**Hand-over after customer visit: parking fork for a robot tool changer**

The customer runs small robots that swap tools many times a shift. Each tool hangs from a round holder. The master on the robot's wrist slides sideways into a V joint on top of the holder, and a sprung pin in the holder locks the two. They need a fork that takes the loaded holder, frees the master, and gives the tool back when the robot runs the same straight path in reverse. The racks have no air or power, so the robot's own motion must do everything.

We expect 1,000 a year, at a middle price.

**Holder (fixed)**
- 63 mm across, 40 mm high.
- A groove 4 mm deep runs round it, with a flat root 5.1 mm wide. Its upper flank is 30° off level, its lower one 45°.
- A lock wheel 4 mm thick stands 4 mm out of the holder's back. Its middle is 2 mm above the middle of the groove's root. It must be drawn down at least 4 mm, against 15 N, to free the master.

**Rack**
- Two M6 threads, 100 mm apart, on a level face.
- Room for each fork: 190 mm long, 160 mm wide, 55 mm high from that face.
- Some racks are trolleys with a dozen forks, so each must stay under 900 g.

**Use**
- Tools up to 5 kg. The holder may sink no more than 0.5 mm under that weight, or the master misses its joint.
- The holder must stay put while the master slides back into the V.
- The robot may arrive 2 mm off centre to either side.
- It can push with 100 N. Pulling a tool out should take no more than 60 N.
- 20,000 changes, in a dry, dusty hall.
- Fitters have keys and spanners only.

## Design

**What the robot's path has to do**

One straight push must do three things in order: grip the holder, draw its lock pin, and let the master slide on. The grip has to come first, or the tool falls. On the way back the master pushes outward on the holder while it enters the V, so a plain ledge won't do. The fork must hold the tool back as well as up.

The loads are 50 N of tool weight and 100 N of push. "Up" here means as installed, with the master passing over the top. I draw the fork turned over on its cover. Positions run from the rear edge of the base (x) and from the centre line (y).

**Two sprung jaws, not flexing arms**

The cheapest grip is a pair of plastic arms that bend. The holder's groove root is 55 mm across, and to wrap it by 35° past its centre each arm must open 8 mm. An acetal arm 93 mm long, 13 mm wide and 11.5 mm thick has a stiffness of about 22 N/mm. It needs 1.7 mm of preload to grip with 37 N, so it opens at about 210 N and 2.2% strain. Halfway, where the nose meets the groove at a 25° slope and each arm presses with 125 N, the robot would have to push 2 × 125 × tan 25° = 117 N even without friction. A standing preload would also creep away.

So the jaws are stiff and turn on pivots at x = 66, y = ±32.5, with two coil springs between their tails. The noses sit 93 mm ahead of the pivots, and 93 × sin 5° gives the 8 mm. The jaws can go to 7°, where their tails meet the link block. That leaves about 3 mm for a holder that arrives off centre.

Each spring gives about 30 N on a seated holder. At 48 mm and 38 mm behind the pivot, that is 30 × 86 / 69.5 = 37 N at each seat. The tool hangs on the groove's 30° flank, so its weight cams each jaw outward with 25 × tan 30° = 14 N. The springs hold two and a half times that.

The jaws rest on the base's prongs, so the pivots don't carry the tool at the end of a 70 mm arm. Stop sleeves, each on an M4 screw, centre the empty mouth and keep the springs loaded.

**Drawing the lock with the last 13 mm of travel**

A lever hangs under the base, with a toe that the holder pushes and a thin finger that reaches over the lock wheel. The simple choice is a plain hinge. The height leaves an arm of about 35 mm, and moving the finger 13 mm back and 6 mm down on that arm turns it by some 24°. The wheel would ride on the finger's tip, and the lock spring would go on pushing the holder out.

Instead the lever's rear pin slides in two slotted brackets, and two links carry its front. The links are 26.5 mm between centres and span 21.5 mm of height, so they start 36° off upright. As the holder pushes, they swing upright and carry the lever's front 5 mm down. The lever tilts only 4.4°, and the finger moves 6.4 mm. On a seated holder the links stand within about 2° of upright, so the lock spring has almost no leverage on the holder.

The holder first touches the toe 13 mm before its seat. By then its centre is already some 11 mm past the jaws' noses, so the grip comes before the release.

Without friction, the lock needs at most 15 × tan 36° × 82 / 65 = 14 N at the links. The toe moves back only about 0.83 mm for each millimetre there, so the push is 14 / 0.83 = 17 N, and the return spring adds about 9 N. I expect friction to about double the sum.

That return spring sits in a 7 mm bore inside the base, behind a nylon plunger that bears on the lever's back. It gives 8 N at rest and 13 N pushed home, and brings the lever back as the holder leaves.

**A 10 mm base that stays under the weight limit**

The base is 6061-T6 aluminium, 10 mm thick. In steel this one plate would weigh over 1 kg; in aluminium it is about 0.35 kg. The thickness leaves 1.5 mm above and below the plunger's bore.

The tool hangs 127.5 mm ahead of the mounting screws, which makes 6.4 N m. Taken as a strip 60 mm wide, a little less than its width beside the notch, the plate bends 50 × 127.5³ / (3 × 69,000 × 5,000) = 0.1 mm. The throat is 74 mm wide at its mouth, so a holder has 5.5 mm on each side as it enters, and about 4 mm once it is parked.

The lever drops 18 mm below the base at full stroke. The fork therefore stands on two loose 20 mm spacers, which go with the mounting screws and aren't in its parts list.

**Dry running**

Jaws, lever and links are acetal, turning on stainless 303 sleeves and pins, so the pivots need no grease in the dust. A flanged sleeve under each M8 screw takes the clamping force and leaves the jaw 0.2 mm of end play. The slots and plunger still want silicone lubricant every two weeks. The jaw ribs stay dry, because their friction helps to hold the tool.

**Making a thousand a year**

That number doesn't pay for moulds, so most of the parts are cut from stock.
- **Base:** laser-cut blank, then milled, drilled and anodised. The plunger's bore is drilled from the notch in a jig.
- **Jaws and lever:** milled from acetal. Inside corners are rounded for the cutter, and the lever's two bores are made in one set-up.
- **Brackets and link block:** milled aluminium, with a slot wider than its cutter.
- **Cover and links:** laser-cut from sheet; the links' eyes are reamed in a jig.
- **Sleeves, pins, spacers and plunger:** turned from bar. The pins are drilled through and tapped M4 at both ends.
- **Springs:** coiled to order.

I buy the M8 × 30 countersunk screws with nylon-insert nuts, and the M4 screws, 8 mm long for the pins and 20 mm for the rest.

**Putting it together**

1. Fit the jaws with their springs, noses together, where the springs are nearly slack. Add sleeves, screws and nuts.
2. Spread the jaws over a holder and screw on the stop sleeves.
3. Put the return spring and plunger into the base.
4. Pin the links to the link block and lever, slide this unit into the notch and screw the block on.
5. Screw on the brackets, then fit the slide pin and its two end screws.
6. Add the spacers and cover. The cover comes off again to reach the mounting screws.

**Against the brief**

- **Room:** met. 140 mm wide against 160 mm, under 172 mm long with the jaws wide open against 190 mm, and 46 mm from rack to cover screw heads against 55 mm.
- **Mass:** met, at about 750 g against 900 g. Mounting screws and steel spacers add some 50 g.
- **Mounting:** met. Two 6.6 mm holes, 100 mm apart.
- **Off-centre arrival:** met, with 3 mm against 2 mm.
- **Lock drawn 4 mm:** met. The finger moves 6.4 mm and takes up 1.3 mm of clearance first, which leaves 5 mm, or 4.5 mm if the holder sinks by its full 0.5 mm.
- **No air or power; keys and spanners only:** met, for mounting and for service. With pressed-in stops the jaws and springs would need a clamp across the tails, and clips on the lever's pins would need a screwdriver. So the stops unscrew with a key, and screws hold the pins. To change a jaw or spring, the fitter takes off the cover and parks a holder, which lifts the jaws off their stops. Then he unscrews these. As he draws the holder out, the noses close and the springs slacken.
- **Sinking under 0.5 mm:** to be tested. The plate takes 0.1 mm; jaws and mounting spacers add to it.
- **Push of 100 N:** to be tested. Jaw springs of 44 N would take about 90 N, so I estimate 90 × 30 / 44 = 61 N. Rough or dirty ribs could still take it past 100 N; if dusty ones do, the jaws need a shallower lead-in than 30°.
- **Pull-out under 60 N:** to be tested. Jaw springs of 44 N would take about 80 N, which is why they give only 30 N, for 80 × 30 / 44 = 55 N. The price is that a knocked 5 kg tool might not settle back into its seat. A spring balance must confirm that pull, and knocking a loaded trolley must show that the tools stay in and settle.
- **Holding still while the master enters:** to be tested with the customer's V joint, because 30 N jaw springs hold the tool back less than 44 N ones would.
- **20,000 changes:** to be tested. The jaw springs reach about 660 MPa as the holder passes. Their wire grade must be chosen for that, and the test run in dust to show the wear.
- **Middle price:** not costed; it needs quotes for the cut and turned parts.

Three weak spots remain. Nothing keys the holder against turning; the lever needs cheeks beside the lock wheel, which aren't in the model yet. A parked holder can float up to 0.5 mm sideways until the master centres it. The customer must say whether the V catches that on top of the robot's 2 mm; if not, thicker stop sleeves must cut the float. And if the robot lets go short of the seat, a holder on rough ribs may stay tilted. That could happen at any parking, as the lock is 4 mm down some 5 mm before the seat, and the jaws may have to draw the holder in from there. If they fail to in trials with the master, the linkage must draw the lock later.

design.py (build123d, millimetres) builds the pieces and their assembly, and ends with product, the parts list, where each made piece names the folder of its shop programs. Its other words: bodies: what moves as one, the first standing still; joins: how the copies of a body hold; joints: a tree, each at 0 in the pose drawn; stops: copies that meet at the end of a range; loops: pins that close a linkage; followers: pushed along until they touch; springs: their two ends; order: each copy with the way it comes from, and how far; show: about six seconds of the product at work; stands: false if it is held, hung or bolted down; mounted: what a wall, door or bench holds; along: threaded on before the wire is fixed; carries: the load of its use; yearly: how many are made in a year; spec: the ratings, loads, sizes and flows of such a product.

FILE: design.py
"""Parking fork for a sliding robot tool changer, lying on its cover. +x points to the open end."""
from math import acos, asin, cos, degrees, radians, sin, sqrt, tan

from build123d import *


# Base plate; x is measured from its rear edge, y from the centre line
BASE_T = 10
HALF_WIDTH = 70
SHOULDER_X = 46
WAIST = (102, 47.5)
ELBOW = (136, 49.5)
PRONG_X, PRONG_TIP = 161, 1.6
CORNER_R, BLEND_R, PRONG_R = 4, 10, 0.7
THROAT_Y, THROAT_X, THROAT_R = 37, 145, 70
NOTCH_X, NOTCH_Y, NOTCH_R = 75, 17, 3
EDGE = 0.5
MOUNT_AT, MOUNT_D = (8, 50), 6.6  # M6 clearance, ISO 273 medium
STOP_AT, STOP_D, STOP_BORE, STOP_L = (27.5, 49.5), 8, 4.2, 9  # a sleeve on an M4 screw, close enough to keep the jaws' nip
SPACER_AT = (45.5, 65.5)
PIVOT_AT, PIVOT_HOLE = (66, 32.5), 10  # reamed H7 for the sleeve's spigot
M4, M4_CLEAR, M4_SINK = 4, 4.5, 9
SCREW_L = 20

# Cover
COVER_T, COVER_X = 1.5, 96.5
SPACER_D, SPACER_L = 8, 12

# Jaws
JAW_T, JAW_GAP, JAW_PLAY, JAW_SWING = 11.5, 0.1, 0.2, 7
HOLDER_D = 63
HOLDER_GROOVE = 4  # a groove of the ribs' section, on whose root their crests bear
RIB = 3.5  # the rib's 45 degree flank, toward the base
FLANK, FLANK_ANGLE = 5, 30  # the flank toward the cover carries the tool
FLANK_RISE = FLANK * tan(radians(FLANK_ANGLE))
SEAT_R = HOLDER_D / 2 - HOLDER_GROOVE
SEAT_X = 135.5  # a seated holder leaves the lever 1 short of its stop
SEAT_NIP = 0.5  # an empty jaw shuts this much past the holder
SEAT_ANGLE, NOSE_R, LEAD_ANGLE, RUN_OUT_ANGLE = 35, 14, 30, 20
JAW_X, JAW_TIP_Y, JAW_TIP_R = 171, 37.5, 10
JAW_ELBOW, JAW_ELBOW_R = (136.5, 52.3), 20
JAW_HEEL = (45, 44)
JAW_INNER_Y = 19.5
TAIL_X, TAIL_END, TAIL_BEND, TAIL_R = 12, 70, 80, 3.5
BOSS_X, BOSS_Y, BOSS_R = 34, 7.5, 1.5  # holds the jaw springs
JAW_SPRING_XS = (18, 28)  # together 37 N at the seat; a 5 kg tool cams each rib out with 14.5 N
JAW_SPRING_BORE, JAW_SPRING_DEPTH = 8.5, 25

# Jaw pivots: a flanged sleeve, located in the base by its spigot
PIVOT_D, PIVOT_L = 8, 30  # countersunk screw, tightened to 8 N m on the sleeve
JAW_BORE, FLANGE_BORE = 16, 20.5
FLANGE_D, FLANGE_T = 19.5, 2.5
FLANGE_DEPTH = FLANGE_T + JAW_PLAY - JAW_GAP
SLEEVE_D, SLEEVE_L = JAW_BORE - 0.1, JAW_T + JAW_GAP
SLEEVE_BORE, SLEEVE_SINK = 8.2, 18
SPIGOT_D, SPIGOT_L = PIVOT_HOLE - 0.02, 5

# Lever, links and guide brackets
PIN_HOLE = 6
PIN_D = PIN_HOLE - 0.05
PIN_PLAY, PIN_SCREW_L = 0.1, 8  # an M4 button head at each end holds the pin
LEVER_W, LEVER_PITCH = 12, 65
LINK_T, LINK_W, LINK_PITCH, LINK_GAP = 4, 12, 26.5, 0.4
BRACKET_H, BRACKET_FROM, BRACKET_TO = 12, 12, 74
BRACKET_IN, EAR_OUT, BRACKET_OUT, EAR_TO = 6.5, 17.5, 23.5, 40
BRACKET_SCREWS = [(48, 18.5), (62.5, 18.5)]
SLOT_W, EAR_PLAY = PIN_HOLE + 0.1, 0.2
BLOCK_H, BLOCK_W, BLOCK_FROM, BLOCK_TO = 11, 27, 40, 73
BLOCK_PIN_X, BLOCK_HOLE = 82, PIN_HOLE + 0.03  # with room for the hard coat
BLOCK_SCREWS = [(46, 8), (67, 8)]  # either side of the plunger's bore
PLUNGER_BORE, PLUNGER_DEPTH = 7, 62  # in the base, behind the notch; it guides the whole return spring
PLUNGER_D, PLUNGER_L, PLUNGER_DOME = PLUNGER_BORE - 0.2, 38, 12

# Lever profile, measured from the slide pin
LEVER_REAR, LEVER_UNDER, LEVER_TOP, LEVER_END_R = -6, -5.5, 6, 5.5
TONGUE_W, TONGUE_L = 5, 2
KNEE, KNEE_R = (69, 7), 6
INSTEP_X, TOE_X, TOE_TOP = 76, 84.5, -12.5
MOUTH_X, MOUTH_TOP, MOUTH_BOTTOM, MOUTH_R = 78, -20.5, -27.5, 2.6  # takes the holder's lock wheel
FINGER_X, FINGER_BOTTOM, FINGER_R = 84, -30, 2  # ends behind the toe, so the holder pushes on the toe alone
HEEL_X, BACK_X, BACK_BOTTOM = 74, 64, -18  # the plunger bears on this back

# Ratings
TOOL_WEIGHT, DOCKING_PUSH = 50, 100  # newtons

# Springs: outside diameter, wire, active coils, free length
JAW_SPRING = (8, 1.1, 34, 87)  # all but two diameters of its length lie in the jaws' bores
RETURN_SPRING = (6.5, 0.7, 35, 68)  # 8 N at rest, 13 N pushed home

# Levels above the floor
BUTTON_HEAD = (7.6, 2.2, 2.5)  # M4: across, high, key
COVER_Z = BUTTON_HEAD[1]
BASE_Z = COVER_Z + COVER_T + SPACER_L
TOP_Z = BASE_Z + BASE_T
JAW_Z = BASE_Z - JAW_GAP - JAW_T
JAW_MID_Z = JAW_Z + JAW_T / 2
SLIDE_Z = TOP_Z + BRACKET_H / 2
BLOCK_PIN_Z = BASE_Z - BLOCK_H / 2
PLUNGER_Z = BASE_Z + BASE_T / 2

# The linkage: at rest the lever lies level and the links lean forward; pushed home they stand upright
LINK_LEAN = degrees(acos((SLIDE_Z - BLOCK_PIN_Z) / LINK_PITCH))
LINK_PIN_X = BLOCK_PIN_X + LINK_PITCH * sin(radians(LINK_LEAN))
LINK_LIFT = BLOCK_PIN_Z + LINK_PITCH - SLIDE_Z
LEVER_TILT = degrees(asin(LINK_LIFT / LEVER_PITCH))
SLIDE_X = LINK_PIN_X - LEVER_PITCH
SLIDE_HOME_X = BLOCK_PIN_X - sqrt(LEVER_PITCH**2 - LINK_LIFT**2)
LINK_OUT = LEVER_W / 2 + LINK_GAP + LINK_T
SLIDE_OUT = EAR_OUT + EAR_PLAY
PLUNGER_X = SLIDE_X + BACK_X - PLUNGER_L
PLUNGER_HOME_X = (SLIDE_HOME_X + (BACK_X - PLUNGER_DOME) / cos(radians(LEVER_TILT))
                  + (SLIDE_Z - PLUNGER_Z) * tan(radians(LEVER_TILT)) + PLUNGER_DOME - PLUNGER_L)

# A jaw's angle on a seated holder, and as the holder passes the noses
JAW_SEATED, JAW_PASSING = degrees(asin(SEAT_NIP / (SEAT_X - PIVOT_AT[0]))), 5

# A wide-open jaw's tail meets the link block
TAIL_Y = PIVOT_AT[1] + (PIVOT_AT[0] - BLOCK_FROM) * sin(radians(JAW_SWING)) - (PIVOT_AT[1] - BLOCK_W / 2) * cos(radians(JAW_SWING))

DRILL_CONE = tan(radians(31))  # rise of a 118 degree point
JAW_SPRING_Y = BOSS_Y + JAW_SPRING_DEPTH + (JAW_SPRING_BORE - JAW_SPRING[0]) / 2 * DRILL_CONE
RETURN_SEAT_X = NOTCH_X - PLUNGER_DEPTH - (PLUNGER_BORE - RETURN_SPRING[0]) / 2 * DRILL_CONE
JAW_SPRING_L = 2 * JAW_SPRING_Y
RETURN_SPRING_L = PLUNGER_X - RETURN_SEAT_X
ON_FLOOR = (Align.CENTER, Align.CENTER, Align.MIN)
HANGING = (Align.CENTER, Align.CENTER, Align.MAX)


def both_sides(*points):
    return [(x, side * y) for x, y in points for side in (-1, 1)]


def corners(sketch, *points):
    return [sketch.vertices().sort_by_distance((x, y, 0))[0] for x, y in points]


def drilled(diameter, depth):
    """The room that a twist drill leaves, along +z from its mouth."""
    with BuildPart() as hole:
        with BuildSketch(Plane.XZ):
            r = diameter / 2
            Polygon((0, -r), (r, -r), (r, depth), (0, depth + r * DRILL_CONE), align=None)
        revolve(axis=Axis.Z)
    return hole.part


def base_outline():
    throat_root = THROAT_X - sqrt(THROAT_R**2 - (THROAT_R - THROAT_Y + NOTCH_Y) ** 2)
    prong_tip = [(PRONG_X, THROAT_Y + PRONG_TIP), (PRONG_X, THROAT_Y)]
    with BuildSketch() as plan:
        with BuildLine():
            Polyline((0, 0), (0, HALF_WIDTH), (SHOULDER_X, HALF_WIDTH), WAIST, ELBOW, *prong_tip, (THROAT_X, THROAT_Y))
            RadiusArc((THROAT_X, THROAT_Y), (throat_root, NOTCH_Y), -THROAT_R)
            Polyline((throat_root, NOTCH_Y), (NOTCH_X, NOTCH_Y), (NOTCH_X, 0))
            mirror(about=Plane.XZ)
        make_face()
        fillet(corners(plan, *both_sides((0, HALF_WIDTH))), CORNER_R)
        fillet(corners(plan, *both_sides((SHOULDER_X, HALF_WIDTH), WAIST, ELBOW)), BLEND_R)
        fillet(corners(plan, *both_sides(*prong_tip)), PRONG_R)
        fillet(corners(plan, *both_sides((NOTCH_X, NOTCH_Y))), NOTCH_R)
    return plan.sketch


def make_base_plate():
    with BuildPart() as base:
        extrude(base_outline(), BASE_T, dir=(0, 0, 1))
        chamfer(base.edges().filter_by(Plane.XY), EDGE)
        for places, diameter in (
            (both_sides(MOUNT_AT), MOUNT_D),

            (both_sides(PIVOT_AT), PIVOT_HOLE),
            (both_sides(SPACER_AT, STOP_AT, *BRACKET_SCREWS, *BLOCK_SCREWS), M4),
        ):
            with Locations(*places):
                Hole(diameter / 2)
        with Locations(Plane((NOTCH_X, 0, BASE_T / 2), z_dir=(-1, 0, 0))):
            add(drilled(PLUNGER_BORE, PLUNGER_DEPTH), mode=Mode.SUBTRACT)
    return base.part


def make_cover():
    slope = (HALF_WIDTH - WAIST[1]) / (WAIST[0] - SHOULDER_X)
    front = (COVER_X, HALF_WIDTH - slope * (COVER_X - SHOULDER_X))
    half = [(0, HALF_WIDTH), (SHOULDER_X, HALF_WIDTH), front]
    with BuildPart() as cover:
        with BuildSketch() as plan:
            Polygon(*[(x, -y) for x, y in half], *half[::-1], align=None)
            fillet(corners(plan, *both_sides(half[0], front)), CORNER_R)
            fillet(corners(plan, *both_sides(half[1])), BLEND_R)
            with Locations(*both_sides(SPACER_AT)):
                Circle(M4_CLEAR / 2, mode=Mode.SUBTRACT)
        extrude(amount=COVER_T)
    return cover.part


def jaw_rib():
    """The crest of the left jaw's rib: run-out, round seat between two noses, and lead-in."""
    def way(angle):
        return Vector(sin(radians(angle)), cos(radians(angle)))

    seat_from, seat_to = (Vector(SEAT_X, -SEAT_NIP) + way(side * SEAT_ANGLE) * SEAT_R for side in (-1, 1))
    run_out = seat_from + (way(-SEAT_ANGLE) - way(-RUN_OUT_ANGLE)) * NOSE_R
    lead_in = seat_to + (way(SEAT_ANGLE) - way(-LEAD_ANGLE)) * NOSE_R
    with BuildLine() as rib:
        Line((run_out.X - (run_out.Y - JAW_INNER_Y) / tan(radians(RUN_OUT_ANGLE)), JAW_INNER_Y), run_out)
        RadiusArc(run_out, seat_from, -NOSE_R)
        RadiusArc(seat_from, seat_to, SEAT_R)
        RadiusArc(seat_to, lead_in, -NOSE_R)
        Line(lead_in, (JAW_X, lead_in.Y + (JAW_X - lead_in.X) * tan(radians(LEAD_ANGLE))))
    return rib.wire()


def jaw_outline():
    rib = jaw_rib()
    rest_y = STOP_AT[1] - STOP_D / 2  # the pad that rests on the stop sleeve
    pad = [(STOP_AT[0] + STOP_D / 2, rest_y), (TAIL_X, rest_y)]
    boss = [(TAIL_X, BOSS_Y), (BOSS_X, BOSS_Y)]
    tail = [(BOSS_X, TAIL_Y), (TAIL_END, TAIL_Y)]
    with BuildSketch() as plan:
        with BuildLine():
            add(rib)
            Polyline(rib @ 1, (JAW_X, JAW_TIP_Y), JAW_ELBOW, JAW_HEEL, *pad, *boss, *tail, (TAIL_BEND, JAW_INNER_Y), rib @ 0)
        make_face()
        fillet(corners(plan, (JAW_X, JAW_TIP_Y)), JAW_TIP_R)
        fillet(corners(plan, JAW_ELBOW, JAW_HEEL, (TAIL_BEND, JAW_INNER_Y)), JAW_ELBOW_R)
        fillet(corners(plan, *pad, *tail), TAIL_R)
        fillet(corners(plan, *boss), BOSS_R)
    return plan.sketch


def make_left_jaw():
    rib = jaw_rib()
    with BuildPart() as jaw:
        extrude(jaw_outline(), JAW_T, dir=(0, 0, 1))
        for side, width, rise in ((0, FLANK, FLANK_RISE), (-1, RIB, RIB)):
            face = jaw.faces().sort_by(Axis.Z)[side]
            crest = [e for e in face.edges() if rib.distance_to((e.center().X, e.center().Y, 0)) < 0.01]
            chamfer(crest, width, rise, reference=face)
        with Locations(PIVOT_AT):
            Hole(JAW_BORE / 2)
            Cylinder(FLANGE_BORE / 2, FLANGE_DEPTH, align=ON_FLOOR, mode=Mode.SUBTRACT)
        with Locations(*[Plane((x, BOSS_Y, JAW_T / 2), z_dir=(0, 1, 0)) for x in JAW_SPRING_XS]):
            add(drilled(JAW_SPRING_BORE, JAW_SPRING_DEPTH), mode=Mode.SUBTRACT)
    return jaw.part


def make_right_jaw():
    return mirror(make_left_jaw(), about=Plane.XZ)


def make_left_bracket():
    step = BRACKET_OUT - EAR_OUT
    with BuildPart() as bracket:
        with BuildSketch(Plane.XZ.offset(-BRACKET_IN)):
            with Locations(((BRACKET_FROM + BRACKET_TO) / 2, BRACKET_H / 2)):
                SlotOverall(BRACKET_TO - BRACKET_FROM, BRACKET_H)
            with Locations(((SLIDE_HOME_X + SLIDE_X) / 2, BRACKET_H / 2)):
                SlotOverall(SLIDE_X - SLIDE_HOME_X + PIN_HOLE, SLOT_W, mode=Mode.SUBTRACT)
        extrude(amount=BRACKET_IN - BRACKET_OUT)
        with BuildSketch():  # the ear is set back for the pin's screw
            Polygon((0, EAR_OUT), (EAR_TO, EAR_OUT), (EAR_TO + step, BRACKET_OUT), (0, BRACKET_OUT), align=None)
        extrude(amount=BRACKET_H, mode=Mode.SUBTRACT)
        with Locations(*[(x, y, BRACKET_H) for x, y in BRACKET_SCREWS]):
            CounterSinkHole(M4_CLEAR / 2, M4_SINK / 2, counter_sink_angle=90)
    return bracket.part


def make_right_bracket():
    return mirror(make_left_bracket(), about=Plane.XZ)


def lever_outline():
    end = [(LEVER_REAR, LEVER_TOP), (LEVER_REAR, LEVER_UNDER)]
    instep, finger = (INSTEP_X, TOE_TOP), (FINGER_X, MOUTH_BOTTOM)
    mouth = [(MOUTH_X, MOUTH_BOTTOM), (MOUTH_X, MOUTH_TOP)]
    with BuildSketch() as side:
        Polygon(*end, (BACK_X, LEVER_UNDER), (BACK_X, BACK_BOTTOM), (HEEL_X, FINGER_BOTTOM), (FINGER_X, FINGER_BOTTOM),
                finger, *mouth, (TOE_X, MOUTH_TOP), (TOE_X, TOE_TOP), instep, KNEE, (0, LEVER_TOP), align=None)
        fillet(corners(side, *end), LEVER_END_R)
        fillet(corners(side, KNEE, instep), KNEE_R)
        fillet(corners(side, *mouth, (BACK_X, LEVER_UNDER)), MOUTH_R)
        fillet(corners(side, finger), FINGER_R)
    return side.sketch


def tongue_outline():
    with BuildSketch() as side:
        with Locations((0, LEVER_UNDER)):
            Rectangle(TONGUE_L - LEVER_REAR, LEVER_TOP - LEVER_UNDER, align=(Align.MAX, Align.MIN))
        fillet(side.vertices().group_by(Axis.X)[0], LEVER_END_R)
    return side.sketch


def make_lever():
    with BuildPart() as lever:
        extrude(Plane.XZ * lever_outline(), LEVER_W / 2, both=True)
        extrude(Plane.XZ * tongue_outline(), TONGUE_W / 2, both=True)
        with Locations(Plane.XZ), Locations((0, 0), (LEVER_PITCH, 0)):
            Hole(PIN_HOLE / 2)
    return lever.part


def link_outline():
    with BuildSketch() as side:
        with Locations((LINK_PITCH / 2, 0)):
            SlotCenterToCenter(LINK_PITCH, LINK_W)
    return side.sketch


def make_link():
    with BuildPart() as link:
        extrude(link_outline(), LINK_T)
        with Locations((0, 0), (LINK_PITCH, 0)):
            Hole(PIN_HOLE / 2)
    return link.part


def block_outline():
    with BuildSketch() as side:
        with Locations((BLOCK_FROM, 0)):
            Rectangle(BLOCK_PIN_X - BLOCK_FROM, BLOCK_H, align=Align.MIN)
        with Locations((BLOCK_PIN_X, BLOCK_H / 2)):
            Circle(BLOCK_H / 2)
            Circle(BLOCK_HOLE / 2, mode=Mode.SUBTRACT)
    return side.sketch


def make_link_block():
    """Carries the links' lower pin under the base; its flanks stop the jaws when they are wide open."""
    with BuildPart() as block:
        extrude(Plane.XZ * block_outline(), BLOCK_W / 2, both=True)
        with BuildSketch(), Locations(*both_sides((BLOCK_TO, (LEVER_W + BLOCK_W) / 2))):  # a neck as wide as the lever is left
            Rectangle(BLOCK_W, BLOCK_W, align=(Align.MIN, Align.CENTER))
        extrude(amount=BLOCK_H, mode=Mode.SUBTRACT)
        with Locations(*[Plane((x, y, 0), z_dir=(0, 0, -1)) for x, y in both_sides(*BLOCK_SCREWS)]):
            CounterSinkHole(M4_CLEAR / 2, M4_SINK / 2, counter_sink_angle=90)
    return block.part


def cross_pin(half_grip):
    with BuildPart() as pin:
        Cylinder(PIN_D / 2, 2 * (half_grip + PIN_PLAY))
        chamfer(pin.edges().filter_by(GeomType.CIRCLE), EDGE / 2)
        Hole(M4 / 2)
    return pin.part


def make_slide_pin():
    return cross_pin(SLIDE_OUT)


def make_link_pin():
    return cross_pin(LINK_OUT)


def tube(outside, bore, length):
    with BuildPart() as piece:
        Cylinder(outside / 2, length, align=ON_FLOOR)
        Hole(bore / 2)
    return piece.part


def make_spacer():
    return tube(SPACER_D, M4_CLEAR, SPACER_L)


def make_pivot_sleeve():
    with BuildPart() as sleeve:
        for diameter, length in ((FLANGE_D, FLANGE_T), (SLEEVE_D, SLEEVE_L), (SPIGOT_D, SLEEVE_L + SPIGOT_L)):
            Cylinder(diameter / 2, length, align=ON_FLOOR)
        with Locations(-Plane.XY):
            CounterSinkHole(SLEEVE_BORE / 2, SLEEVE_SINK / 2, counter_sink_angle=90)
    return sleeve.part


def make_plunger():
    with BuildPart() as plunger:
        with BuildSketch(Plane.XZ):
            with Locations((0, PLUNGER_L - PLUNGER_DOME)):
                Circle(PLUNGER_DOME)
            Rectangle(PLUNGER_D / 2, PLUNGER_L, align=Align.MIN, mode=Mode.INTERSECT)
            Rectangle(PLUNGER_D / 2, PLUNGER_L - PLUNGER_DOME, align=Align.MIN)
        revolve(axis=Axis.Z)
    return plunger.part


def make_jaw_spring():
    return tube(JAW_SPRING[0], JAW_SPRING[0] - 2 * JAW_SPRING[1], JAW_SPRING_L)


def make_return_spring():
    return tube(RETURN_SPRING[0], RETURN_SPRING[0] - 2 * RETURN_SPRING[1], RETURN_SPRING_L)


def make_button_screw(length):
    """ISO 7380 M4."""
    across, high, key = BUTTON_HEAD
    with BuildPart() as screw:
        with BuildSketch(Plane.XZ):
            with BuildLine():
                Polyline((0.4 * across / 2, high), (0, high), (0, -length), (0.4 * M4, -length), (M4 / 2, 0.1 * M4 - length),
                         (M4 / 2, 0), (across / 2, 0), (across / 2, 0.15 * high))
                RadiusArc((across / 2, 0.15 * high), (0.4 * across / 2, high), -0.55 * across)
            make_face()
        revolve(axis=Axis.Z)
        with BuildSketch(Plane.XY.offset(high)):
            RegularPolygon(key / 2, 6, major_radius=False)
        extrude(amount=-0.6 * high, mode=Mode.SUBTRACT)
    return screw.part


def make_countersunk_screw(d, length):
    """ISO 10642."""
    head_r, key, key_depth = 1.12 * d, 0.625 * d, 0.45 * d
    with BuildPart() as screw:
        Cylinder(d / 2, length, align=HANGING)
        chamfer(screw.edges().sort_by(Axis.Z)[0], d / 10)
        Cone(d / 2, head_r, head_r - d / 2, align=HANGING)
        with BuildSketch():
            RegularPolygon(key / 2, 6, major_radius=False)
        extrude(amount=-key_depth, mode=Mode.SUBTRACT)
    return screw.part


def make_lock_nut():
    """DIN 985 M8."""
    flats, hexagon, high, collar, ring = 13, 5.5, 8, 12.6, 9.4
    with BuildPart() as nut:
        with BuildSketch():
            RegularPolygon(flats / 2, 6, major_radius=False)
        extrude(amount=high)
        with BuildSketch(Plane.XZ) as section:
            Polygon((PIVOT_D / 2, 0), (flats / 2, 0), (0.6 * flats, 0.8), (0.6 * flats, hexagon - 0.9), (collar / 2, hexagon),
                    (collar / 2, high), (ring / 2, high), (ring / 2, high - EDGE), (PIVOT_D / 2, high - EDGE), align=None)
            fillet(corners(section, (collar / 2, high)), 1.2)
        revolve(axis=Axis.Z, mode=Mode.INTERSECT)
    return nut.part


def make_stop_sleeve():
    return tube(STOP_D, STOP_BORE, STOP_L)


def across(x, y, z, angle=0):
    """A place whose z axis lies across the fork, and whose x axis is raised by angle."""
    return Location((x, y, z)) * Rot(90, 0, 0) * Rot(0, 0, angle)


if __name__ == "__main__":
    spacer, sleeve, link, link_pin = make_spacer(), make_pivot_sleeve(), make_link(), make_link_pin()
    stop_sleeve, nut, jaw_spring = make_stop_sleeve(), make_lock_nut(), make_jaw_spring()
    m4_screw, pivot_screw = make_countersunk_screw(M4, SCREW_L), make_countersunk_screw(PIVOT_D, PIVOT_L)
    cover_screw, pin_screw = make_button_screw(SCREW_L), make_button_screw(PIN_SCREW_L)
    head_down = Rot(180, 0, 0)
    link_pins = [(BLOCK_PIN_X, BLOCK_PIN_Z), (LINK_PIN_X, SLIDE_Z)]
    grips = [*[(x, LINK_OUT, z) for x, z in link_pins], (SLIDE_X, SLIDE_OUT, SLIDE_Z)]
    pin_ends = [Location((x, side * (out + PIN_PLAY), z)) * Rot(-90 * side, 0, 0) for x, out, z in grips for side in (-1, 1)]
    assembly = Compound(children=[
        Location((0, 0, BASE_Z)) * make_base_plate(),  # Base plate-1
        *[Location((x, y, BASE_Z - STOP_L)) * stop_sleeve for x, y in both_sides(STOP_AT)],  # Stop sleeve
        *[Location((x, y, BASE_Z - STOP_L)) * head_down * cover_screw for x, y in both_sides(STOP_AT)],  # Stop screw
        Location((0, 0, JAW_Z)) * make_right_jaw(),  # Right jaw-1
        Location((0, 0, JAW_Z)) * make_left_jaw(),  # Left jaw-1
        *[across(x, JAW_SPRING_Y, JAW_MID_Z) * jaw_spring for x in JAW_SPRING_XS],  # Jaw spring
        *[Location((x, y, JAW_Z)) * sleeve for x, y in both_sides(PIVOT_AT)],  # Pivot sleeve
        *[Location((x, y, JAW_Z)) * head_down * pivot_screw for x, y in both_sides(PIVOT_AT)],  # Pivot screw
        *[Location((x, y, TOP_Z), (0, 0, -3)) * nut for x, y in both_sides(PIVOT_AT)],  # Lock nut
        Location((0, 0, BASE_Z - BLOCK_H)) * make_link_block(),  # Link block-1
        *[Location((x, y, BASE_Z - BLOCK_H)) * head_down * m4_screw for x, y in both_sides(*BLOCK_SCREWS)],  # Block screw
        *[across(BLOCK_PIN_X, y, BLOCK_PIN_Z, 90 - LINK_LEAN) * link for y in (LINK_T - LINK_OUT, LINK_OUT)],  # Link
        *[across(x, 0, z) * link_pin for x, z in link_pins],  # Link pin
        Location((SLIDE_X, 0, SLIDE_Z)) * make_lever(),  # Lever-1
        Location((RETURN_SEAT_X, 0, PLUNGER_Z), (0, 90, 0)) * make_return_spring(),  # Return spring-1
        Location((PLUNGER_X, 0, PLUNGER_Z), (0, 90, 0)) * make_plunger(),  # Plunger-1
        Location((0, 0, TOP_Z)) * make_right_bracket(),  # Right bracket-1
        Location((0, 0, TOP_Z)) * make_left_bracket(),  # Left bracket-1
        *[Location((x, y, TOP_Z + BRACKET_H)) * m4_screw for x, y in both_sides(*BRACKET_SCREWS)],  # Bracket screw
        across(SLIDE_X, 0, SLIDE_Z) * make_slide_pin(),  # Slide pin-1
        *[place * pin_screw for place in pin_ends],  # Pin screw
        *[Location((x, y, COVER_Z + COVER_T)) * spacer for x, y in both_sides(SPACER_AT)],  # Spacer
        Location((0, 0, COVER_Z)) * make_cover(),  # Cover-1
        *[Location((x, y, COVER_Z)) * head_down * cover_screw for x, y in both_sides(SPACER_AT)],  # Cover screw
    ])


def copies(name, *numbers):
    return [f"{name}-{n}" for n in numbers]


def put(names, way, travel=40):
    return {"put": names, "from": way, "travel": travel}


ABOVE, BELOW, RIGHT, LEFT, FRONT, REAR = [0, 0, 1], [0, 0, -1], [0, -1, 0], [0, 1, 0], [1, 0, 0], [-1, 0, 0]
ALUMINIUM = "aluminium 6061-T6"
STAINLESS, ACETAL, NYLON = "stainless steel 303", "acetal (POM)", "PA6"
BLACK = "black anodised"

product = {
    "name": "Robot tool changer parking fork",
    "yearly": 1000,
    "pieces": {
        "Base plate": {"folder": "base_plate", "material": ALUMINIUM, "finish": BLACK},
        "Right jaw": {"folder": "right_jaw", "material": ACETAL, "finish": "black plastic"},
        "Left jaw": {"folder": "left_jaw", "material": ACETAL, "finish": "black plastic"},
        "Right bracket": {"folder": "right_bracket", "material": ALUMINIUM, "finish": BLACK},
        "Left bracket": {"folder": "left_bracket", "material": ALUMINIUM, "finish": BLACK},
        "Lever": {"folder": "lever", "material": ACETAL, "finish": "black plastic"},  # slides on the holder and turns on its pins without grease
        "Link": {"folder": "link", "material": ACETAL, "finish": "black plastic"},
        "Plunger": {"folder": "plunger", "material": NYLON, "finish": "black plastic"},
        "Link block": {"folder": "link_block", "material": ALUMINIUM, "finish": BLACK},
        "Cover": {"folder": "cover", "material": ALUMINIUM, "finish": "aluminium"},
        "Spacer": {"folder": "spacer", "material": STAINLESS, "finish": "stainless steel"},
        "Pivot sleeve": {"folder": "pivot_sleeve", "material": STAINLESS, "finish": "stainless steel"},
        "Slide pin": {"folder": "slide_pin", "material": STAINLESS, "finish": "stainless steel"},
        "Link pin": {"folder": "link_pin", "material": STAINLESS, "finish": "stainless steel"},
        "Jaw spring": {"folder": "jaw_spring", "material": "spring steel", "finish": "blackened steel"},
        "Return spring": {"folder": "return_spring", "material": "spring steel", "finish": "blackened steel"},
        "Stop sleeve": {"folder": "stop_sleeve", "material": STAINLESS, "finish": "stainless steel"},
        "Stop screw": {"bought": f"ISO7380 M4x{SCREW_L}", "finish": "zinc steel"},  # comes out to slacken the jaw springs
        "Pivot screw": {"bought": f"ISO10642 M{PIVOT_D}x{PIVOT_L}", "finish": "zinc steel"},
        "Lock nut": {"bought": "nylon-insert lock nut DIN 985 M8", "material": "steel", "finish": "zinc steel", "grams": 5,
                     "threads": [{"male": False, "d": PIVOT_D, "pitch": 1.25, "from": [0, 0, 0], "to": [0, 0, 7.5]}]},
        "Bracket screw": {"bought": f"ISO10642 M4x{SCREW_L}", "finish": "blackened steel"},  # with threadlocker
        "Block screw": {"bought": f"ISO10642 M4x{SCREW_L}", "finish": "blackened steel"},  # with threadlocker
        "Cover screw": {"bought": f"ISO7380 M4x{SCREW_L}", "finish": "zinc steel"},  # a button head, lightly tightened: the cover comes off to mount the fork
        "Pin screw": {"bought": f"ISO7380 M4x{PIN_SCREW_L}", "finish": "zinc steel"},  # with threadlocker
    },
    # The two links are separate pieces that swing together; the three cross pins turn freely in their bores, held only by their end screws
    "bodies": {
        "frame": ["Base plate-1"],
        "right jaw": ["Right jaw-1"],
        "left jaw": ["Left jaw-1"],
        "links": copies("Link", 1, 2),
        "lever": ["Lever-1", "Link pin-2", "Slide pin-1", *copies("Pin screw", 3, 4, 5, 6)],
        "plunger": ["Plunger-1"],
    },
    "joins": [],
    "joints": [
        {"name": "right jaw", "type": "hinge", "on": "frame", "moves": "right jaw",
         "at": [PIVOT_AT[0], -PIVOT_AT[1], JAW_MID_Z], "axis": BELOW, "range": [0, JAW_SWING]},
        {"name": "left jaw", "type": "hinge", "on": "frame", "moves": "left jaw",
         "at": [*PIVOT_AT, JAW_MID_Z], "axis": ABOVE, "range": [0, JAW_SWING]},
        {"name": "unlock", "type": "hinge", "on": "frame", "moves": "links",
         "at": [BLOCK_PIN_X, 0, BLOCK_PIN_Z], "axis": RIGHT, "range": [0, LINK_LEAN]},
        {"name": "knee", "type": "hinge", "on": "links", "moves": "lever",
         "at": [LINK_PIN_X, 0, SLIDE_Z], "axis": RIGHT, "range": [LEVER_TILT - LINK_LEAN, 0]},
        {"name": "plunger", "type": "slide", "on": "frame", "moves": "plunger",
         "at": [NOTCH_X, 0, PLUNGER_Z], "axis": FRONT, "range": [PLUNGER_HOME_X - PLUNGER_X, 0]},
    ],
    "followers": [{"joint": "plunger", "between": ["Plunger-1", "Lever-1"], "toward": 1}],
    "loops": [{"between": ["frame", "lever"], "type": "slot", "at": [SLIDE_X, 0, SLIDE_Z], "axis": RIGHT, "along": FRONT}],
    "stops": [
        {"joint": "right jaw", "at": 0, "between": ["Right jaw-1", "Stop sleeve-1"]},
        {"joint": "left jaw", "at": 0, "between": ["Left jaw-1", "Stop sleeve-2"]},
        {"joint": "right jaw", "at": JAW_SWING, "between": ["Right jaw-1", "Link block-1"]},
        {"joint": "left jaw", "at": JAW_SWING, "between": ["Left jaw-1", "Link block-1"]},
        {"joint": "unlock", "at": 0, "between": ["Slide pin-1", "Left bracket-1"]},
        {"joint": "unlock", "at": LINK_LEAN, "between": ["Slide pin-1", "Left bracket-1"]},
    ],
    "springs": [
        *[{"copy": f"Jaw spring-{n}", "from": ["left jaw", [x, JAW_SPRING_Y, JAW_MID_Z]],
           "to": ["right jaw", [x, -JAW_SPRING_Y, JAW_MID_Z]]} for n, x in enumerate(JAW_SPRING_XS, 1)],
        {"copy": "Return spring-1", "from": ["frame", [RETURN_SEAT_X, 0, PLUNGER_Z]], "to": ["plunger", [PLUNGER_X, 0, PLUNGER_Z]]},
    ],
    "order": [
        {"put": ["Base plate-1"]},
        {"group": "jaws", "steps": [{"put": ["Right jaw-1"]}, put(copies("Jaw spring", 1, 2), LEFT), put(["Left jaw-1"], LEFT)]},
        put(["@jaws"], BELOW),  # they go on with their noses together, where the springs are nearly slack
        put(copies("Pivot sleeve", 1, 2), BELOW),
        put(copies("Pivot screw", 1, 2), BELOW),
        put(copies("Lock nut", 1, 2), ABOVE),
        put(copies("Stop sleeve", 1, 2), BELOW),  # fitted while a holder keeps the jaws spread
        put(copies("Stop screw", 1, 2), BELOW),
        put(["Return spring-1"], FRONT, 160),
        put(["Plunger-1"], FRONT, 110),
        {"group": "linkage", "steps": [
            {"put": ["Link block-1"]},
            put(["Link pin-1"], RIGHT),
            put(["Link-1"], RIGHT),
            put(["Link-2"], LEFT),
            put(["Pin screw-1"], RIGHT),
            put(["Pin screw-2"], LEFT),
            put(["Lever-1"], FRONT),
            put(["Link pin-2"], RIGHT),
            put(["Pin screw-3"], RIGHT),
            put(["Pin screw-4"], LEFT),
        ]},
        put(["@linkage"], FRONT, 160),  # the lever's back takes the plunger over from the finger that holds it in
        put(copies("Block screw", 1, 2, 3, 4), BELOW),
        put(["Right bracket-1", "Left bracket-1"], ABOVE),
        put(copies("Bracket screw", 1, 2, 3, 4), ABOVE),
        put(["Slide pin-1"], RIGHT, 100),
        put(["Pin screw-5"], RIGHT),
        put(["Pin screw-6"], LEFT),
        put(copies("Spacer", 1, 2), BELOW),
        put(["Cover-1"], BELOW),
        put(copies("Cover screw", 1, 2), BELOW),
    ],
    "show": [
        {"move": {"right jaw": JAW_PASSING, "left jaw": JAW_PASSING}, "seconds": 1},
        {"move": {"right jaw": JAW_SEATED, "left jaw": JAW_SEATED, "unlock": LINK_LEAN}, "seconds": 1.3},
        {"move": {"unlock": LINK_LEAN}, "seconds": 1},
        {"move": {"right jaw": JAW_PASSING, "left jaw": JAW_PASSING, "unlock": 0}, "seconds": 1.5},
        {"move": {"right jaw": 0, "left jaw": 0}, "seconds": 1},
    ],
    "stands": False,
    "mounted": ["Base plate-1"],  # by two M6 screws on two loose spacers, 12 across and 20 long, which are left out
    "carries": [{"on": ["Right jaw-1", "Left jaw-1"], "newtons": TOOL_WEIGHT, "way": ABOVE}],  # in service the fork is turned over, cover uppermost
    "spec": {
        "size": [JAW_X, 2 * HALF_WIDTH, None],
        "grams": 750,
        "mates": [["Base plate-1", f"holes {2 * MOUNT_AT[1]}"]],
        "loads": [{"on": "Lever-1", "newtons": DOCKING_PUSH, "way": REAR, "at": [SLIDE_X + TOE_X, 0, SLIDE_Z + (TOE_TOP + MOUTH_TOP) / 2]}],
    },
}
